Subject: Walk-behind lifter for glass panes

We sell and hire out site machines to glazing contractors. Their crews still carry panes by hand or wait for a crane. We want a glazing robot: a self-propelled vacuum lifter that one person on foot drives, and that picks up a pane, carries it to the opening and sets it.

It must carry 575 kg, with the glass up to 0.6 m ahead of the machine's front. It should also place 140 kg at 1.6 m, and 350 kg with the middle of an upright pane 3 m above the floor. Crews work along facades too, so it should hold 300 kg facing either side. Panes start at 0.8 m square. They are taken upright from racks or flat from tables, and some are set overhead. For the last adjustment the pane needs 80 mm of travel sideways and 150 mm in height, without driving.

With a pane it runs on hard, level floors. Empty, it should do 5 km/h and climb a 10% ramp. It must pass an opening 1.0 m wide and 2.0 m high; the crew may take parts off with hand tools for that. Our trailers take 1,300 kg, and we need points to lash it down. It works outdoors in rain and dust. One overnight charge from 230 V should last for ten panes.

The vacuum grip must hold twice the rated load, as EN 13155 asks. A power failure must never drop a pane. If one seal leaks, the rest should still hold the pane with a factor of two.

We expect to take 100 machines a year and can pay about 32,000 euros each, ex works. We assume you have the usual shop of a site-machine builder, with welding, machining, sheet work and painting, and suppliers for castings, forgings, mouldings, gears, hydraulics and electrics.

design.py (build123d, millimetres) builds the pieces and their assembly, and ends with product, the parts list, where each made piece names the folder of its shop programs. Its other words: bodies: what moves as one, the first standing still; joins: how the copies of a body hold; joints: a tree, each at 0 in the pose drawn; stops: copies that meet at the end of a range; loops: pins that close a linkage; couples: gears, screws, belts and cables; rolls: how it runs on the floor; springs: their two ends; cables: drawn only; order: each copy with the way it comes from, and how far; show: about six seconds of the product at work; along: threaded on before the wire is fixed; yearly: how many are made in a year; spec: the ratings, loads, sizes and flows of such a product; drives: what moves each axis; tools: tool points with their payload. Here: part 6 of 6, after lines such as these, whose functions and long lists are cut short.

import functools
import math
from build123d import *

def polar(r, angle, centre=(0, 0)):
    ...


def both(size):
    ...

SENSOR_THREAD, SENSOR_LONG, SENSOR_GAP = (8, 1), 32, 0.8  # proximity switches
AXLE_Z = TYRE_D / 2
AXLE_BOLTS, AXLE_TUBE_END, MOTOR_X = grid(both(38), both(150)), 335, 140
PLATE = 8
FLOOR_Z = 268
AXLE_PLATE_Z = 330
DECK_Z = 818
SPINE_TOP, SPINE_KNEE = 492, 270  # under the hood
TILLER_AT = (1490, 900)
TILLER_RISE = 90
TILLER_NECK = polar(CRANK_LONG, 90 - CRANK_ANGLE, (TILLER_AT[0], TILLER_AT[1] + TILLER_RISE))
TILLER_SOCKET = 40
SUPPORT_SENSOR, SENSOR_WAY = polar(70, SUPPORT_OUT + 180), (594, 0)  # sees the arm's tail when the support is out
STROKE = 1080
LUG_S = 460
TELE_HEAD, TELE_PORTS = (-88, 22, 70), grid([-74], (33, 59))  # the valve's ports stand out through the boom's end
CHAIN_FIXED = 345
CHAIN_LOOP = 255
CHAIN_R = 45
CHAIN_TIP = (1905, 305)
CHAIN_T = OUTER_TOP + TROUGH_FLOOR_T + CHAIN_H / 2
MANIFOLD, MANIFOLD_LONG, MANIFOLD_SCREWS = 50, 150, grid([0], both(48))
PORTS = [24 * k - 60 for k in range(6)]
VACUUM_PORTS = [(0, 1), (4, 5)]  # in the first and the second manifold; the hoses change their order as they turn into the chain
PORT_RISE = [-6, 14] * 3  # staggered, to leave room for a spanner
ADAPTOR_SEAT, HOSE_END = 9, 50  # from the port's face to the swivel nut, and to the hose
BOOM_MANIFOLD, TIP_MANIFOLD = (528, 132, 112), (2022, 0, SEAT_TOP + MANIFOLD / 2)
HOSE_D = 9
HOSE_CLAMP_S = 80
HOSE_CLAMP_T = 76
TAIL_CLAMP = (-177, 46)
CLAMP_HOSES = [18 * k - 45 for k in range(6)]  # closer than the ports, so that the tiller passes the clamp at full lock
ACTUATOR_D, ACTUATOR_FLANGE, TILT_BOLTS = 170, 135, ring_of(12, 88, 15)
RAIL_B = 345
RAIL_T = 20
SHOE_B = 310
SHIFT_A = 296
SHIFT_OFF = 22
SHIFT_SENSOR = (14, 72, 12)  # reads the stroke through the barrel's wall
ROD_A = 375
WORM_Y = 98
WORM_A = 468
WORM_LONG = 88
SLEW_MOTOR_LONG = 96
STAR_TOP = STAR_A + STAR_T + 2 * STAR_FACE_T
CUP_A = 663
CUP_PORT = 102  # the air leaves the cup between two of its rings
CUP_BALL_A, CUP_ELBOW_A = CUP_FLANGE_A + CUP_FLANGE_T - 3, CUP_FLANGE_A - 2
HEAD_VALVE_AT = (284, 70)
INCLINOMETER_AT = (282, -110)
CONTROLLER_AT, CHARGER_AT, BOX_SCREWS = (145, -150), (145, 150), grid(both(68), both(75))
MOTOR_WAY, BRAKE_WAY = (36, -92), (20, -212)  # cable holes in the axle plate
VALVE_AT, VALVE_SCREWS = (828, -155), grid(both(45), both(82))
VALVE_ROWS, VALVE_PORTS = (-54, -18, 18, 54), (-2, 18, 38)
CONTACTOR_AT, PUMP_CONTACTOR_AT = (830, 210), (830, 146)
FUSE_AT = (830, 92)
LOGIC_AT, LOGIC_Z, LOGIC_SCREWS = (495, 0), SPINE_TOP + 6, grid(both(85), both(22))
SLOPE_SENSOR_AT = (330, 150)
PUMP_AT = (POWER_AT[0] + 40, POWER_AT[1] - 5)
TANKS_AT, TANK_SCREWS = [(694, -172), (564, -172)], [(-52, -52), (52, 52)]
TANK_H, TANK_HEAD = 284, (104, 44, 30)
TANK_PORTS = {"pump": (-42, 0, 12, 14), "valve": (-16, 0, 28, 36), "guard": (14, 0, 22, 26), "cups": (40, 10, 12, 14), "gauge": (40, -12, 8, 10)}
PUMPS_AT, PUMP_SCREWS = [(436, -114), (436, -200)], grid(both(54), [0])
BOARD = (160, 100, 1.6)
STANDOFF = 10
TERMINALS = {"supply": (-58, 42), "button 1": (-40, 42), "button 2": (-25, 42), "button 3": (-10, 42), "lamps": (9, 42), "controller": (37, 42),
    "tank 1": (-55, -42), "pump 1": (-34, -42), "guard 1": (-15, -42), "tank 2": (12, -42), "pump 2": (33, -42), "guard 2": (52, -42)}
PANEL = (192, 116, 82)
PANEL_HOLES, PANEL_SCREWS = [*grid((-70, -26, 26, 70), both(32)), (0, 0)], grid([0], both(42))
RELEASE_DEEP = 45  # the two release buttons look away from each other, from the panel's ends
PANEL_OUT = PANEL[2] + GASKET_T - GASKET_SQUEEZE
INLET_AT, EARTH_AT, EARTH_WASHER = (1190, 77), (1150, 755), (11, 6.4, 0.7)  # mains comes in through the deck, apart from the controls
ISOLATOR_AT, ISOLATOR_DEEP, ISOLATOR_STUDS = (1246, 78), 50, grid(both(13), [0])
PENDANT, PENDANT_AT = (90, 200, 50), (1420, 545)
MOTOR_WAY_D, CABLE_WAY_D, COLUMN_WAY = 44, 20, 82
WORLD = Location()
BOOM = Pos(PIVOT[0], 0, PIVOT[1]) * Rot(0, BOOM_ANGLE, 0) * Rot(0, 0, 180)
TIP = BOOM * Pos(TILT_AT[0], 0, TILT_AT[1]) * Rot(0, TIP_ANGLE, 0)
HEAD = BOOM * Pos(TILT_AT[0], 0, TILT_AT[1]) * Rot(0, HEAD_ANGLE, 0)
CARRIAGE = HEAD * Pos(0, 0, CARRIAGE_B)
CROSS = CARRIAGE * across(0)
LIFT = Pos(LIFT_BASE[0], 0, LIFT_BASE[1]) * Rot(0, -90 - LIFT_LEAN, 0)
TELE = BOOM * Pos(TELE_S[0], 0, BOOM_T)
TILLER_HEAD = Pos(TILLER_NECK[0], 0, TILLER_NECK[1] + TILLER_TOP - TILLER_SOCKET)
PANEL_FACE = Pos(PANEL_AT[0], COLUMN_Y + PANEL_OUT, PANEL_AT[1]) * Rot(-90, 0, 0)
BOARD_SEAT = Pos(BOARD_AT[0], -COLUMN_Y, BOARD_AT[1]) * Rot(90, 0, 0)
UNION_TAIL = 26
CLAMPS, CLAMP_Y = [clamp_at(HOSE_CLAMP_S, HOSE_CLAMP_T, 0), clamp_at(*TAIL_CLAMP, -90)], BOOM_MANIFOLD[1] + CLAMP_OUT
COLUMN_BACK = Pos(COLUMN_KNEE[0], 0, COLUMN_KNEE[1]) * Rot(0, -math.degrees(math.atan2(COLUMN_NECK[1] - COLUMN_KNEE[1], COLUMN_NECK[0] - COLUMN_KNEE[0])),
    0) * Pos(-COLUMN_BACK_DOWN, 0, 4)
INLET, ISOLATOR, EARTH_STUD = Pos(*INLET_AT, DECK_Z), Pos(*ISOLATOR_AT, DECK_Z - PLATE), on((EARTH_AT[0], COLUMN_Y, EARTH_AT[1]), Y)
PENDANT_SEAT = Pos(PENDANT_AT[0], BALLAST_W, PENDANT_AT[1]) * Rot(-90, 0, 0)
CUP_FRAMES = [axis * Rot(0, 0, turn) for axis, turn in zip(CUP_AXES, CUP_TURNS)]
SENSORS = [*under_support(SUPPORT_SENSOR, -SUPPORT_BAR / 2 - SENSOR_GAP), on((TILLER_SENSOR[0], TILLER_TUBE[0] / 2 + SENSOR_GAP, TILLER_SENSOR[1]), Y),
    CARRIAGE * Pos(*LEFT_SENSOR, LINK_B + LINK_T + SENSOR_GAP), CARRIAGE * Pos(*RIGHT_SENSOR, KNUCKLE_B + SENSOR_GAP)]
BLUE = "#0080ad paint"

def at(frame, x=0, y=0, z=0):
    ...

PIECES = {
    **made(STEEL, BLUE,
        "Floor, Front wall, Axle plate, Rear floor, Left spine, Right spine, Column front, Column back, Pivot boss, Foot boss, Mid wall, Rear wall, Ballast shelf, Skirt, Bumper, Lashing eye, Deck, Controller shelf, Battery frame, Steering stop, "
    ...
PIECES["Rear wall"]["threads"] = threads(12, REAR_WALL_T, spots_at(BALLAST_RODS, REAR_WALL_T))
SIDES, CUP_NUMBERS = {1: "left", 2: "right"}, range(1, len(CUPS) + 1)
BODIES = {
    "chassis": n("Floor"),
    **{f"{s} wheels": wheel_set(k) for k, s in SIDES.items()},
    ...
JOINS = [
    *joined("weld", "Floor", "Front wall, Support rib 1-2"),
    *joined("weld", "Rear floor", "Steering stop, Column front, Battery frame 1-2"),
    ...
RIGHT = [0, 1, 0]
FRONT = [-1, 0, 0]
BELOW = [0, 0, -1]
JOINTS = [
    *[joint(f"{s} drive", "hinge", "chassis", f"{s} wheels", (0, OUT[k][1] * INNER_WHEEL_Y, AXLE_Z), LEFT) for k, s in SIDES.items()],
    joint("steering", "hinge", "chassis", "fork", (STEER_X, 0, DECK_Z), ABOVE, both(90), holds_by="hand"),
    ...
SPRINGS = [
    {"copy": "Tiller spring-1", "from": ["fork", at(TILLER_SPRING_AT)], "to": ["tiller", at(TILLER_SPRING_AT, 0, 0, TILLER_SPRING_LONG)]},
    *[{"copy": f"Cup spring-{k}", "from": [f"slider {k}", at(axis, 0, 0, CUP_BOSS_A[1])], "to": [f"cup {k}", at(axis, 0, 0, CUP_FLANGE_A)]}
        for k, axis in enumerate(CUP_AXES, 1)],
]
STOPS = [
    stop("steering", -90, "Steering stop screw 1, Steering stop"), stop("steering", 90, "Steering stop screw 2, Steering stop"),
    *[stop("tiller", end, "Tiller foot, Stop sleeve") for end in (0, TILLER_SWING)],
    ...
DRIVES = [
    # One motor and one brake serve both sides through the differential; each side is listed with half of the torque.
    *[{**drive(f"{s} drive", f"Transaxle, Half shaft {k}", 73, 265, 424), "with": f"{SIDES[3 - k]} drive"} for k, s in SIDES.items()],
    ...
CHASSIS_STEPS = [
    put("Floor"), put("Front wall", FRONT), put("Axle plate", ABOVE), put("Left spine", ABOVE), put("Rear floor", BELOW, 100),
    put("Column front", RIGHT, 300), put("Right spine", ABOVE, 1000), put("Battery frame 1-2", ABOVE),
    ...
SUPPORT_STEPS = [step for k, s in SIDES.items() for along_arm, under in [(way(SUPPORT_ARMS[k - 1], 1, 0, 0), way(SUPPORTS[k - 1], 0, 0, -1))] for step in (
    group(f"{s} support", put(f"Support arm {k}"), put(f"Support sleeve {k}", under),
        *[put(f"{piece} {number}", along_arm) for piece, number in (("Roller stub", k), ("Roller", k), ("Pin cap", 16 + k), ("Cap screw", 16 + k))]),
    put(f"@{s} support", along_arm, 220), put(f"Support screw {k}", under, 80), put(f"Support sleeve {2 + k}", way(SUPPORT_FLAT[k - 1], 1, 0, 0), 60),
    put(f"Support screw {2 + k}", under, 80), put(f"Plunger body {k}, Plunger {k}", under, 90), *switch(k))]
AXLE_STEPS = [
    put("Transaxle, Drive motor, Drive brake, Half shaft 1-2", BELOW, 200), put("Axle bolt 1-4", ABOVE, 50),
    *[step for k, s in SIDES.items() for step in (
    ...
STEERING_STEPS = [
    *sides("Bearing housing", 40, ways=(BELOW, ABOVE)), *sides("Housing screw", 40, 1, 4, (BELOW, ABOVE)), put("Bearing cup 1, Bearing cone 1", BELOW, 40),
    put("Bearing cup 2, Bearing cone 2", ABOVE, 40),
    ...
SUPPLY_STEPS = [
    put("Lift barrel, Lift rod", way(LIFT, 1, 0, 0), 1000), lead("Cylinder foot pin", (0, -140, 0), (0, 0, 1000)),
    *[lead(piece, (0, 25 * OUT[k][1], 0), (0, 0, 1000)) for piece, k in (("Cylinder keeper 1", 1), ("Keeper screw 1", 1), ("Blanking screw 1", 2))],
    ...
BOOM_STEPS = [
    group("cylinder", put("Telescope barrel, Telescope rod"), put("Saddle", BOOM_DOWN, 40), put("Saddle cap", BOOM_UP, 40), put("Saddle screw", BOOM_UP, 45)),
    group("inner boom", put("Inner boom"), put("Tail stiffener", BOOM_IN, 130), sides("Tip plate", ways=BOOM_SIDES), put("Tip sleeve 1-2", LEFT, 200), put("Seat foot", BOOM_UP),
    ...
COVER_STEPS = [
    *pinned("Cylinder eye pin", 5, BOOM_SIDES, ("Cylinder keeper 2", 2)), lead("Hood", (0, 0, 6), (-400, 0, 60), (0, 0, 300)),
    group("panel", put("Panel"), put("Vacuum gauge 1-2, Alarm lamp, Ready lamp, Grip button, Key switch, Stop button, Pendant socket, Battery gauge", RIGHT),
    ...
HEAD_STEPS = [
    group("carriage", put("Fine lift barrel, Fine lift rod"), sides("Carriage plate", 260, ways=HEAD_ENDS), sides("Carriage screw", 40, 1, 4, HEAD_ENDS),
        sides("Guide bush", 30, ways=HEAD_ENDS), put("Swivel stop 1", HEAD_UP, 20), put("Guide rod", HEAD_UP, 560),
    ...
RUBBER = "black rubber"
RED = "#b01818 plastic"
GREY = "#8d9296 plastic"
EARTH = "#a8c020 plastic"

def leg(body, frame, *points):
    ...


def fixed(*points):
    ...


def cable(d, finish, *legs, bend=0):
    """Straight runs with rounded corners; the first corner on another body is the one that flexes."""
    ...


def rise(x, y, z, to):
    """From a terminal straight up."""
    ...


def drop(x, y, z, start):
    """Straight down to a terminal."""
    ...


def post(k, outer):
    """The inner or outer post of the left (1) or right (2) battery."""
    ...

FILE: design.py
def isolator(k):
    return ISOLATOR_AT[0] + ISOLATOR_STUDS[k][0], ISOLATOR_AT[1], DECK_Z - PLATE - ISOLATOR_DEEP


def contactor(centre, x=0, y=0):
    """A stud lies along x, a coil terminal along y."""
    return centre[0] + 18 * x, centre[1] + 18 * y, FLOOR_Z + (101 if x else 83)


def pump_motor(s):
    return PUMP_AT[0] + 22 * s, PUMP_AT[1], FLOOR_Z + 401


def charger(s):
    return CHARGER_AT[0] + 40, CHARGER_AT[1] + 20 * s, AXLE_PLATE_Z + 61


def tank(k, name):
    x, y, _, high = TANK_PORTS[name]
    return TANKS_AT[k - 1][0] + x, TANKS_AT[k - 1][1] + y, FLOOR_Z + TANK_H + TANK_HEAD[2] + high


def vacuum_pump(k, name):
    x, high = {"motor": (-8, 159), "inlet": (34, 114)}[name]
    return PUMPS_AT[k - 1][0] + x, PUMPS_AT[k - 1][1], FLOOR_Z + high


def port(column, row):
    return VALVE_AT[0] + VALVE_PORTS[column], VALVE_AT[1] + VALVE_ROWS[row], FLOOR_Z + 100


def terminal(name, reach=30, aside=0):
    """Into a terminal block of the vacuum board, from beyond its edge."""
    x, y = TERMINALS[name]
    return leg("chassis", BOARD_SEAT, *[(x + aside, y + math.copysign(out, y), STANDOFF + BOARD[2] + 3) for out in (reach, 0)])


def stud(k):
    return CONTROLLER_AT[0] + 28 * (k - 2), CONTROLLER_AT[1] + 30, AXLE_PLATE_Z + 68


def plug(k):
    return CONTROLLER_AT[0] + 12 * k, CONTROLLER_AT[1] - 35, AXLE_PLATE_Z + 70


def logic(x, y):
    return LOGIC_AT[0] + x, y, LOGIC_Z + 56


PANEL_BACKS = [*PANEL_HOLES[:8], *[(s * (PANEL[0] / 2 - 42), 0) for s in both(1)]]


def from_panel(k, lane):
    """From the back of a control through the column's side, and down inside it; the last two are the release buttons."""
    round_the_hole = sorted(PANEL_BACKS, key=lambda p: math.atan2(p[1], p[0]))
    (x, y), (dx, dy) = PANEL_BACKS[k], polar(12, 36 * round_the_hole.index(PANEL_BACKS[k]) - 144)
    start = [(x, y, -42), (x, y, -61), (dx, dy, -65)] if y else [(x, y, -RELEASE_DEEP), (dx, dy, -RELEASE_DEEP)]
    return leg("chassis", PANEL_FACE, *start, (dx, dy, -PANEL_OUT - 32 - lane))


def from_switch(k, body, out):
    return leg(body, SENSORS[k - 1], (0, 0, SENSOR_LONG), (0, 0, SENSOR_LONG + out))


def hose_end(block, s, k, out=0):
    """Where a hose leaves port k on the rear (-1) or front (1) face of the first (0) or second (1) manifold, and so much further on."""
    at_s, y, t = (BOOM_MANIFOLD, TIP_MANIFOLD)[block]
    return at_s + s * (MANIFOLD / 2 + HOSE_END / (2 if k in VACUUM_PORTS[block] else 1) + out), y + PORTS[k], t + PORT_RISE[k]


def fuse_box(x, y, z):
    """Down into the fuse box from the height z."""
    return drop(FUSE_AT[0] + x, FUSE_AT[1] + y, FUSE_TOP - 14, z)


def bundle(y, out):
    """The loop beside the column that lets the boom rise and fall."""
    return fixed((850 - out, y + 62, 760), (845 - out, y + 58, 850), (750 - out, y + 30, 935), (745 - out, y + 10, 1090 + out)) + leg("outer boom", WORLD,
        (850, y, 1140 + out)) + leg("outer boom", BOOM, (-60, -y, -28 - out / 2))


def slack_loop(y, out):
    """Back across the column's side, forward under the pivot and round its front. The hose unwinds into the loop as the boom comes down."""
    return fixed((885 - out, -y, 975 + out), (1095 - out, -y, 985 + out), (1095 - out, -y, 1135 - out)) + leg("outer boom", BOOM,
        (52 + out, y, -65 - out), (52 + out, y, 105 + out), (-240, y, 105 + out))


def round_tail(k):
    """Up through the clamp at the tail, and over to the middle of the second clamp."""
    y, (s, t) = CLAMP_Y + CLAMP_HOSES[k], TAIL_CLAMP
    return leg("outer boom", BOOM, *[(s, y, t + up) for up in (-75, -12, 12, 100)], (-10, y, HOSE_CLAMP_T), (HOSE_CLAMP_S, y, HOSE_CLAMP_T))


def along_boom(k):
    return leg("outer boom", BOOM, (170, CLAMP_Y + CLAMP_HOSES[k], HOSE_CLAMP_T), hose_end(0, -1, k, 80), hose_end(0, -1, k))


def in_chain(y):
    """Round the loop; one run grows with the stroke as the other shrinks."""
    loop = [(CHAIN_LOOP + 25, y, CHAIN_T), *[(CHAIN_LOOP - CHAIN_R, y, t) for t in (CHAIN_T, CHAIN_T + 2 * CHAIN_R)]]
    return leg("outer boom", BOOM, (CHAIN_FIXED, y, CHAIN_T)) + leg("chain loop", BOOM, *loop) + leg("inner boom", BOOM, (CHAIN_TIP[0] - 80, y, CHAIN_TIP[1]), (CHAIN_TIP[0] - 40, y, CHAIN_TIP[1]))


def tip_loop(k, high):
    """From the second manifold over the boom's tip."""
    y, t = PORTS[k], TIP_MANIFOLD[2] + high
    return leg("inner boom", BOOM, hose_end(1, 1, k), hose_end(1, 1, k, 35), (2175, y, t), (2260, 0.6 * y, t), (2345, 0.5 * y, 332))


def head_port(y, a=-38):
    return HEAD_VALVE_AT[0] + a, HEAD_VALVE_AT[1] + y, RAIL_B + RAIL_T / 2 + 22


def to_head(y, out, *rest):
    """Over the actuator, with slack for the tilt, and up behind the top rail."""
    return leg("inner boom", HEAD, (-100, y, 132 + out)) + leg("head frame", HEAD, (105 - out, y, 125 + out), (100 - out, y, 240), (15 - out, y, 345), *rest)


def over_head(y, out):
    """The arc over the slides."""
    return leg("head frame", HEAD, (370, y, 412 + out)) + leg("yoke", HEAD, (448, y - 20, 330))


FUSE_TOP = FLOOR_Z + 46
LIFT_VALVE = 240
BUNDLES = [(-118, 10), (-128, 10), (-123, 19), (-146, -22), (-156, -22), (-151, -13)]  # y and how far out each of the six boom hoses lies in its bundle
CUP_HOSES = [[(30, 0), (85, 0), (55, -200), (150, -285), (350, -240)], [(0, 25), (0, 70), (-150, 60), (-330, 130), (-390, 270), (-200, 360)],
    [(-30, 0), (-190, 0), (-290, -150), (-360, -235), (-465, -185)], [(0, -25), (0, -80), (135, -95), (140, -215), (-110, -215), (-185, -270)]]

# Supply: two 12.8 V 160 Ah lithium iron phosphate batteries in series give the 24 V rail; the isolator on the deck lies in the link between them, and cuts everything.
# 70 mm2 leads, the 355 A strip fuse and the 400 A main contactor bear both motors at once (310 A). All thinner cables have their own minus core, back to the fuse box's minus bar.
# Mains: the sealed inlet on the deck feeds the charger by a lead of its own; its earth goes to a screw on the spine, over a serrated washer. The charger gives 20 A through the 30 A fuse.
# Power rail, behind the main contactor, 35 mm2: traction controller (150 A, three phases to the drive motor; both brake stages and the Hall encoder share a cable) and pump contactor (160 A).
# The valve controller closes the pump contactor, through the motor's thermal switch, only while a joystick is out of its middle.
# Control rail, 24 V, 15 A fuse, behind the key switch: battery gauge and valve controller (valve block coils, both cylinders' sensors, the supports' switches; CAN to pendant,
# traction controller, chassis inclinometer and head valve, which reads its own inclinometer, the side shift's stroke and the swivel's switches).
# Throttle, belly button and tiller switch go to the traction controller, which feeds the main contactor's coil. The coil's loop runs through the panel's stop button and on,
# by a link to the socket and two cores of the pendant's lead, through the pendant's: either cuts both motors, whatever the controllers do.
# Vacuum rail, 24 V, 15 A fuse, straight from the battery, so that neither key nor stop buttons drop a pane. On the board each pump (2.5 A) and the alarm have a fuse of their own.
# The tanks' pump switches run the pumps only with the key on or a pane gripped, and the grip button is dead with the key off.
# Guard switches and gauges read the cups' side of each valve, so the green lamp lights only when both circuits really hold. While either valve is latched and the lamp is not lit,
# the red lamp sounds, from the board's 9 V cell if the rail fails, and the valve controller allows only what sets the pane down: lowering, drawing in, tilt and creeping.
# With no power at all, the hand pump and the valve block's overrides lower the boom.
# The grip button latches both valves to the tanks. The two release buttons, one for each hand, latch them to the air only if the valve controller, after a second, reads no weight on the boom.
# Without power the valves stay as they are. Opposite cups share a circuit.
# The bay is open underneath, around the axle: controllers, charger, contactors and valve block are sealed, and the vacuum board is varnished and sits high under the deck.
# Cables and hoses are tied to the chassis about every 200 mm; the ties are left out
CABLES = [
    # battery leads
    cable(14, RUBBER, fixed(*rise(*post(1, 0), 675), (1125, 65, 690), (1170, 80, 695), *drop(*isolator(0), 730))),
    cable(14, RUBBER, fixed(*rise(*isolator(1), 730), (1205, 95, 700), *drop(*post(2, 0), 670))),
    cable(14, RED, fixed(*rise(*post(2, 1), 705), (820, 145, 620), *drop(FUSE_AT[0] - 26, FUSE_AT[1], FUSE_TOP, 325))),
    cable(14, RED, fixed(*rise(FUSE_AT[0] + 26, FUSE_AT[1], FUSE_TOP, 385), (855, 140, 425), *drop(*contactor(CONTACTOR_AT, 1), 405))),
    cable(10, RED, fixed(*rise(*contactor(CONTACTOR_AT, -1), 410), *drop(*contactor(PUMP_CONTACTOR_AT, -1), 410))),
    cable(10, RED, fixed(*rise(*contactor(PUMP_CONTACTOR_AT, 1), 400), (725, 140, 705), *drop(*pump_motor(1), 705))),
    cable(10, RED, fixed(*rise(*contactor(CONTACTOR_AT, -1), 380), (630, 225, 635), (490, 145, 650), (370, 45, 595), *drop(*stud(4), 435))),
    cable(10, RUBBER, fixed(*rise(*post(1, 1), 655), (925, -165, 670), (715, -175, 695), (535, -150, 670), (395, -135, 640), *drop(*stud(3), 415))),
    cable(10, RUBBER, fixed(*rise(*post(1, 1), 685), (925, -160, 790), (635, -35, 750), (620, 80, 725), *drop(*pump_motor(-1), 690))),
    cable(6, RUBBER, fixed(*rise(*post(1, 1), 645), (1035, -100, 675), (1015, 50, 645), (960, 75, 620), *fuse_box(-11, -8, 340))),
    cable(7, RUBBER, fixed(*rise(*charger(-1), 425), (480, 85, 525), (685, 70, 530), *fuse_box(-11, 8, 420))),
    # drive motor
    *[cable(8, "#e07818 plastic", fixed(*rise(*stud(k), 440 + 10 * k), (MOTOR_WAY[0], y, 440 + 10 * k), (MOTOR_WAY[0], y, AXLE_Z + 31),
        (MOTOR_X - 53.7, y, AXLE_Z + 31)), bend=30) for k in range(3) for y in [MOTOR_WAY[1] + 10 * (k - 1)]],
    cable(6, RUBBER, fixed(*rise(*plug(-1), 430), (*BRAKE_WAY, 420), (*BRAKE_WAY, AXLE_Z + 52), (MOTOR_X - 39, -200, AXLE_Z + 52))),
    # controls
    *[cable(d, RUBBER, start, fixed((1240, y, 928)), leg("chassis", COLUMN_BACK, (COLUMN_WAY, y, -30), (COLUMN_WAY, y, 45)), fixed(*rest), bend=25) for d, y, start, rest in (
        (7, -2.5, leg("tiller", TILLER_HEAD, (-12, 12, TILLER_SOCKET))
            + leg("tiller", WORLD, (TILLER_NECK[0] - 12, 12, TILLER_NECK[1]), (TILLER_AT[0] - 14, 12, TILLER_AT[1] + TILLER_RISE - 6), (TILLER_AT[0] - 14, 12, 880))
            + leg("fork", WORLD, (TILLER_AT[0] - 16, 12, 836), (1400, 18, 845), (1322, 18, 862), (1322, 18, 928)),
            ((1130, 5, 830), (1125, 10, 790), (1055, 50, 680), (905, 100, 665), (685, 50, 685), (230, -120, 550), *drop(*plug(0), 485))),
        (4, 3.5, from_switch(3, "fork", 22) + leg("fork", WORLD, (1470, 60, 930), (1330, 46, 928)),
            ((1100, 15, 830), (1050, 35, 720), (970, 70, 705), (725, 100, 690), (655, 105, 685), (200, -135, 500), *drop(*plug(0.5), 405))))],
    *[cable(4, RUBBER, from_switch(k, "chassis", 20), fixed((SENSOR_WAY[0], y, 150), (SENSOR_WAY[0], y, 330), (365, y, 400), (365, y, 590),
        *drop(*logic(-56, y), 590))) for k, y in zip(SIDES, both(3))],
    cable(5, RUBBER, fixed(*[(SLOPE_SENSOR_AT[0], SLOPE_SENSOR_AT[1] - y, FLOOR_Z + 13) for y in (19, 70)], (420, 45, 575), *drop(*logic(-46, 6), 570))),
    cable(6, RUBBER, fixed(*fuse_box(13, 8, 325)[::-1], (640, 30, 580), (575, 10, 590), *drop(*logic(52, 6), 565))),
    cable(6, RUBBER, fixed(*fuse_box(0, -8, 340)[::-1], (965, 105, 630), (1065, -35, 705), (1095, -95, 755), (1135, -85, 795)), terminal("supply")),
    cable(5, RUBBER, fixed(*rise(*logic(-52, -6), 575), (375, -55, 575), *drop(*plug(1), 410))),
    cable(8, RUBBER, fixed(*rise(*logic(40, -6), 570), (575, -25, 595), *drop(VALVE_AT[0] - 32, VALVE_AT[1] + VALVE_ROWS[3], FLOOR_Z + 133, 485))),
    cable(5, RUBBER, fixed(*rise(*logic(28, 6), 580)), leg("lift barrel", WORLD, (LOGIC_AT[0] + 28, 6, 730)),
        leg("lift barrel", LIFT, (LIFT_VALVE + 150, 14, 66), (LIFT_VALVE + 40, 14, 66)), bend=130),
    cable(5, RUBBER, fixed(*rise(*contactor(PUMP_CONTACTOR_AT, 0, -1), 365), (710, 90, 530), (505, 25, 590), *drop(*logic(-37, 6), 565))),
    cable(5, RUBBER, fixed(*rise(*contactor(PUMP_CONTACTOR_AT, 0, 1), 395), *[(PUMP_AT[0] + x, PUMP_AT[1], 580) for x in (110, 56)])),
    cable(5, RUBBER, fixed(*rise(*contactor(CONTACTOR_AT, 0, 1), 375), (760, 230, 460), (645, 220, 530), (380, 50, 550), (245, -100, 505), *drop(*plug(2), 430))),
    # panel: key switch, stop button and its link to the pendant's socket, the socket's CAN, battery gauge
    cable(5, RUBBER, from_panel(5, 0), fixed((1040, -10, 785), (1020, 35, 710), (945, 170, 620), *fuse_box(1, 8, 305))),
    cable(5, RUBBER, from_panel(6, 0), fixed((1035, 35, 850), (1105, 5, 660), (920, 115, 605), *drop(*contactor(CONTACTOR_AT, 0, -1), 415))),

    cable(4, RUBBER, leg("chassis", PANEL_FACE, *[(PANEL_HOLES[k][0] + 6, PANEL_HOLES[k][1], z) for k, z in ((6, -42), (6, -72), (7, -72), (7, -42))])),
    cable(5, RUBBER, from_panel(7, 0), fixed((1035, 20, 720), (990, 100, 675), (925, 110, 665), (680, 85, 645), *drop(*logic(-28, 6), 580))),
    cable(4, RUBBER, leg("chassis", PANEL_FACE, (0, 0, -42), (0, 0, -PANEL_OUT - 42)),
        fixed((1065, 5, 760), (1005, 55, 700), (890, 80, 680), (720, 65, 645), *drop(*logic(40, 6), 565))),
    # The pendant's coiled lead is drawn plain
    cable(7, RUBBER, leg("chassis", PANEL_FACE, (*PANEL_HOLES[7], 30), (*PANEL_HOLES[7], 150)), fixed((1220, 285, 600), (1320, 285, 390)),
        leg("chassis", PENDANT_SEAT, *[(0, PENDANT[1] / 2 + out, PENDANT[2] / 2) for out in (55, 0)])),
    cable(7, RUBBER, leg("chassis", INLET, (4, 0, -42), (4, 0, -80)),
        fixed((1070, 110, 700), (1010, 120, 690), (925, 125, 685), (540, 125, 660), (335, 150, 560), *drop(*charger(1), 425))),
    cable(3, EARTH, leg("chassis", INLET, (-5, 0, -42), (-5, 0, EARTH_AT[1] - DECK_Z)), leg("chassis", EARTH_STUD, (0, 0, 29), (0, 0, EARTH_WASHER[2] + 6))),
    # vacuum board to grip button, lamps, release buttons and valve controller
    cable(4, RUBBER, from_panel(4, 20), fixed((1060, -20, 890), (1070, -30, 715), (1125, -100, 730)), terminal("button 3")),
    cable(4, RUBBER, from_panel(2, 40), fixed((1010, -25, 720), (1030, -40, 700), (1145, -80, 780)), terminal("lamps", 32, 5)),
    cable(4, RUBBER, from_panel(3, 40), fixed((1025, -25, 735), (1035, -45, 715), (1120, -85, 765)), terminal("lamps", 28, -5)),
    cable(4, RUBBER, from_panel(8, 20), fixed((1010, 5, 760), (1070, -55, 710), (1120, -85, 745)), terminal("button 1", 38)),
    cable(4, RUBBER, from_panel(9, 20), fixed((1050, -10, 745), (1070, -50, 715), (1155, -75, 790)), terminal("button 2")),
    cable(6, RUBBER, fixed(*rise(*logic(-40, -6), 610), (515, -20, 655), (635, -45, 680), (825, -75, 710), (1105, -100, 785)), terminal("controller", 34)),
    # each vacuum circuit: pump's lead and hose, pump switch and valve, guard switch, and the gauge's tube
    *[item for k, motor, hose, valve, guard, gauge in (
        (1, (440, (505, -130, 550), (775, -145, 680), (865, -125, 665), (1165, -65, 630)), (430, (600, -130, 630), 625),
            (630, (720, -175, 655), (865, -150, 655), (1040, -105, 645)), (620, (760, -155, 635), (950, -115, 630), (1100, -85, 625)),
            ((1105, -20, 780), (1085, -25, 720), (1005, -55, 685), (890, -95, 655), 605)),
        (2, (440, (450, -180, 485), (590, -90, 590), (800, -80, 615), (1025, -105, 620)), (430, (460, -190, 625), 630),
            (635, (695, -180, 710), (970, -140, 665), (1150, -90, 640)), (620, (655, -165, 680), (900, -150, 700), (1165, -90, 645)),
            ((1075, -20, 740), (1040, -50, 695), (855, -145, 705), (725, -160, 670), 600))) for item in (
        cable(5, RUBBER, fixed(*rise(*vacuum_pump(k, "motor"), motor[0]), *motor[1:]), terminal(f"pump {k}", 40)),
        cable(HOSE_D, GREY, fixed(*rise(*vacuum_pump(k, "inlet"), hose[0]), hose[1], *drop(*tank(k, "pump"), hose[2]))),
        cable(5, RUBBER, fixed(*rise(*tank(k, "valve"), valve[0]), *valve[1:]), terminal(f"tank {k}")),
        cable(4, RUBBER, fixed(*rise(*tank(k, "guard"), guard[0]), *guard[1:]), terminal(f"guard {k}", 45)),
        cable(4, GREY, from_panel(k - 1, 30), fixed(*gauge[:-1], *drop(*tank(k, "gauge"), gauge[-1]))))],
    # oil to the valve block, the lift cylinder and the telescope
    *[cable(HOSE_D, RUBBER, fixed(*[(PUMP_AT[0] - 20 + 18 * k, y, SPINE_TOP + 14) for y in (PUMP_AT[1] - 65, -82 + 14 * k)], (850, -82 + 14 * k, 490 + 20 * k),
        *drop(*port(2, 3 - k), 440 + 10 * k))) for k in (0, 1)],
    *[cable(HOSE_D, RUBBER, fixed(*rise(*port(k, 3), 600), (870 + 10 * k, -50, 730), (870 + 10 * k, 62 + 10 * k, 812), (670, 62 + 10 * k, 812)),
        leg("lift barrel", LIFT, (LIFT_VALVE + 12 - 24 * k, 75 + 10 * k, 75), (LIFT_VALVE + 12 - 24 * k, 25, 58))) for k in (0, 1)],
    # The rod side's pipe turns to the barrel's flank where it passes the hood.
    cable(10, BLUE, leg("lift barrel", LIFT, (665, 0, 60), (665, 0, 98), (585, -22, 80), (535, -47, 15), (410, -47, 15), (330, -12, 56), (LIFT_VALVE + 40, -12, 56)),
        bend=33),
    *[cable(d, RUBBER, fixed(*start), slack_loop(y, out), leg("outer boom", TELE, (x - 15, 145, -45), (x, 145, z), (x, 25 + end, z)), bend=90) for d, start, y, out, (x, z), end in (
        (8, (*rise(*port(0, 2), 435), (865, -75, 800)), 76, 0, TELE_PORTS[0], HOSE_END),
        (8, (*rise(*port(1, 2), 375), (875, -110, 700)), 85, 0, TELE_PORTS[1], HOSE_END),
        (4, (*rise(*logic(28, -6), 560), (660, -45, 790), (820, -75, 945)), 80, 7, (-57, 46), 0))],
    # six hoses to the boom's tip: the two vacuum circuits, whose black wrap ends in the second clamp, pressure and return for the head valve, and two for the tilt
    *[cable(HOSE_D, RUBBER, fixed(*start), bundle(*BUNDLES[k]), round_tail(k), along_boom(k) if k not in VACUUM_PORTS[0] else [], bend=150) for k, start in enumerate(
        [(*rise(*tank(1, "cups"), 610), (815, -65, 740)), (*rise(*tank(2, "cups"), 625), (785, -120, 725)),
            *[rise(*port(column, row), 600) for row in (1, 0) for column in (0, 1)]])],
    *[cable(HOSE_D, GREY, round_tail(k)[-1:], along_boom(k), bend=150) for k in VACUUM_PORTS[0]],
    *[cable(HOSE_D, RUBBER, leg("outer boom", BOOM, hose_end(0, 1, k), (685, *hose_end(0, 1, k)[1:]), (685, 100 + y / 2, CHAIN_T), (440, -0.85 * y, CHAIN_T)),
        in_chain(-0.85 * y), leg("inner boom", BOOM, hose_end(1, -1, 5 - k, 18), hose_end(1, -1, 5 - k)), bend=CHAIN_R) for k, y in enumerate(PORTS)],
    *[cable(HOSE_D, RUBBER, tip_loop(k, 70), leg("inner boom", TIP, (-10, PORTS[k] / 2, 200), (-10, PORTS[k] / 2, ACTUATOR_D / 2 + 24)), bend=60) for k in (0, 1)],
    *[cable(HOSE_D, RUBBER, tip_loop(2 + k, 85), to_head(25 + 10 * k, 0, (60, 36 + 12 * k, 400), head_port(12 * k - 34, -100), head_port(12 * k - 34)),
        bend=80) for k in (0, 1)],
    # The vacuum hoses are tied back to the yoke, behind the ring that the cups' bosses sweep in the arms' first holes.
    *[cable(HOSE_D, RUBBER, tip_loop(4 + k, 60), to_head(25 + 10 * k, 10, (50, 20 + 10 * k, 425), (240, 10 * k - 10, 420)), over_head(10 * k - 20, 10),
        leg("yoke", CARRIAGE, (446, 10 * k - 45, 232), (479, 10 * k - 52, 168), (480, -116, 70 - 12 * k), (472, -120, 6 - 12 * k), (416, -120, 6 - 12 * k),
        (416, -UNION_TAIL / 2, 6 - 12 * k)), bend=80) for k in (0, 1)],
    # supply and CAN for the head
    cable(7, RUBBER, fixed(*rise(*logic(52, -6), 570), (660, -35, 640), (835, -70, 735)), bundle(-137, -4),
        leg("outer boom", BOOM, (-215, 70, -20), (-215, 60, 165), (600, 58, 165), (720, 70, 185), (720, 60, CHAIN_T), (680, 0, CHAIN_T)), in_chain(0),
        leg("inner boom", BOOM, (1935, 0, 355), (2240, 0, 385), (2340, 0, 335)),
        to_head(45, 5, (60, 60, 400), head_port(-10, -100), head_port(-10)), bend=CHAIN_R),
    cable(5, RUBBER, leg("head frame", HEAD, (HEAD_VALVE_AT[0] - 22, HEAD_VALVE_AT[1] - 42, 377), (262, -20, 377), (INCLINOMETER_AT[0], -50, 368),
        (INCLINOMETER_AT[0], INCLINOMETER_AT[1] + 19, 368))),
    *[cable(4, RUBBER, start, leg("head frame", HEAD, (440, HEAD_VALVE_AT[1] + y, 390), head_port(y, 80), head_port(y, 38)), bend=40) for y, start in (
        (26, from_switch(4, "carriage", 70)),
        (34, from_switch(5, "link", 45) + leg("link", CARRIAGE, (442, 70, 220)) + leg("carriage", CARRIAGE, (420, 120, 260))))],
    *[cable(4, RUBBER, leg("slide", HEAD, *[(SHIFT_A - SHIFT_OFF - 4 - SHIFT_SENSOR[0] / 2 - out, 0, s * (SHOE_B - SHIFT_OFF)) for out in (0, 75)]),
        leg("head frame", HEAD, (150, y, s * 190), (190, y, 380), (HEAD_VALVE_AT[0] + a, y, 380), (HEAD_VALVE_AT[0] + a, HEAD_VALVE_AT[1] + 42, 380)), bend=70)
        for s, y, a in ((1, 150, -24), (-1, 158, -14))],
    # head valve to the two shift cylinders in series, the fine lift and the slew motor
    *[cable(7, RUBBER, leg("head frame", HEAD, head_port(y), head_port(y, -95), (170, 95, 290 * s - 60 * (s > 0))),
        leg("slide", HEAD, (SHIFT_A - 60, 70, s * 225), (SHIFT_A - 10, 70, s * (SHOE_B - SHIFT_OFF - 18.5)))) for s, y in ((1, 24), (-1, 35))],
    cable(7, RUBBER, leg("slide", HEAD, *[(a, -70, s * b) for s in both(1) for a, b in ((SHIFT_A - 10, SHOE_B - SHIFT_OFF - 18.5), (SHIFT_A - 45, 210))[::-s]])),
    *[cable(7, RUBBER, leg("head frame", HEAD, head_port(y), head_port(y, -110), (140, 60, 200)),
        leg("carriage", CARRIAGE, (190, 10 * s, s * 125), (ROD_A - 32.5, 0, s * 125)), bend=70) for s, y in ((1, 2), (-1, 13))],
    # The slew motor's hoses hang in a loop to the right, which gives them 200 mm more than the swivel and both slides ask.
    *[cable(8, RUBBER, leg("head frame", HEAD, head_port(y, 38), head_port(y, 105), (438 + y / 2, -130, 385)),
        leg("yoke", CARRIAGE, (440 + y / 2, -165, 265), (432 + y / 2, -10, 250), (428, port_y, 275), (WORM_A, port_y, 185),
        (WORM_A, port_y, WORM_LONG / 2 + SLEW_MOTOR_LONG)), bend=90) for y, port_y in ((-10, WORM_Y - 21), (10, WORM_Y - 9))],
    # rotary union to the cups
    *[cable(12, GREY, leg("cross", CROSS, *[(x, y, STAR_TOP + 26 + 4 * max(k - 1, 0)) for k, (x, y) in enumerate(path)]),
        leg(f"cup {number}", cup, (200, 0, CUP_ELBOW_A), (CUP_PORT + 10, 0, CUP_ELBOW_A)), bend=130) for number, path, cup in zip(CUP_NUMBERS, CUP_HOSES, CUP_FRAMES)],
]

product = {
    "name": "Walk-behind glazing robot, 575 kg",
    "yearly": 100,
    "pieces": PIECES,
    "bodies": BODIES,
    "joins": JOINS,
    "joints": JOINTS,
    "stops": STOPS,
    "loops": [{"between": ["lift rod", "outer boom"], "at": at(BOOM, LUG_S), "axis": RIGHT}],
    "springs": SPRINGS,
    "couples": [{"follows": "chain loop", "drive": "telescope", "ratio": 0.5, "cable": True}],
    "drives": DRIVES,
    "tools": [{"on": "Star-1", "at": at(CARRIAGE, CUP_A), "payload_kg": 575}],
    "rolls": {"along": FRONT, "wheels": [[f"{s} drive", f"Tyre-{2 * k - 1}", f"Tyre-{2 * k}"] for k, s in SIDES.items()] + [[f"{s} rear wheel", f"Rear tyre-{k}"]
        for k, s in SIDES.items()]},
    "cables": CABLES,
    "order": [*CHASSIS_STEPS, *SUPPORT_STEPS, *AXLE_STEPS, *STEERING_STEPS, *SUPPLY_STEPS, *BOOM_STEPS, *COVER_STEPS, *HEAD_STEPS],
    "show": [
        {"move": {"telescope": -STROKE, "boom lift": -30, "tilt": 34, "tiller": 40, "steering": 30}, "seconds": 2},
        {"move": {"steering": 0}, "seconds": 0.5},
        {"move": {"roll": 500, "rotation": 90}, "seconds": 1.5},
        {"move": {"telescope": -300, "boom lift": 0, "tilt": 4}, "seconds": 1.5},
        {"move": {"side shift": 45, "fine lift": 120}, "seconds": 1},
    ],
    # The rated load is given for strength; at full stroke the chart allows less.
    "spec": {"grams": 1180000, "volts": 24, "loads": [{"on": "Star-1", "newtons": 5640, "way": BELOW, "at": at(CARRIAGE, CUP_A)}]},
}
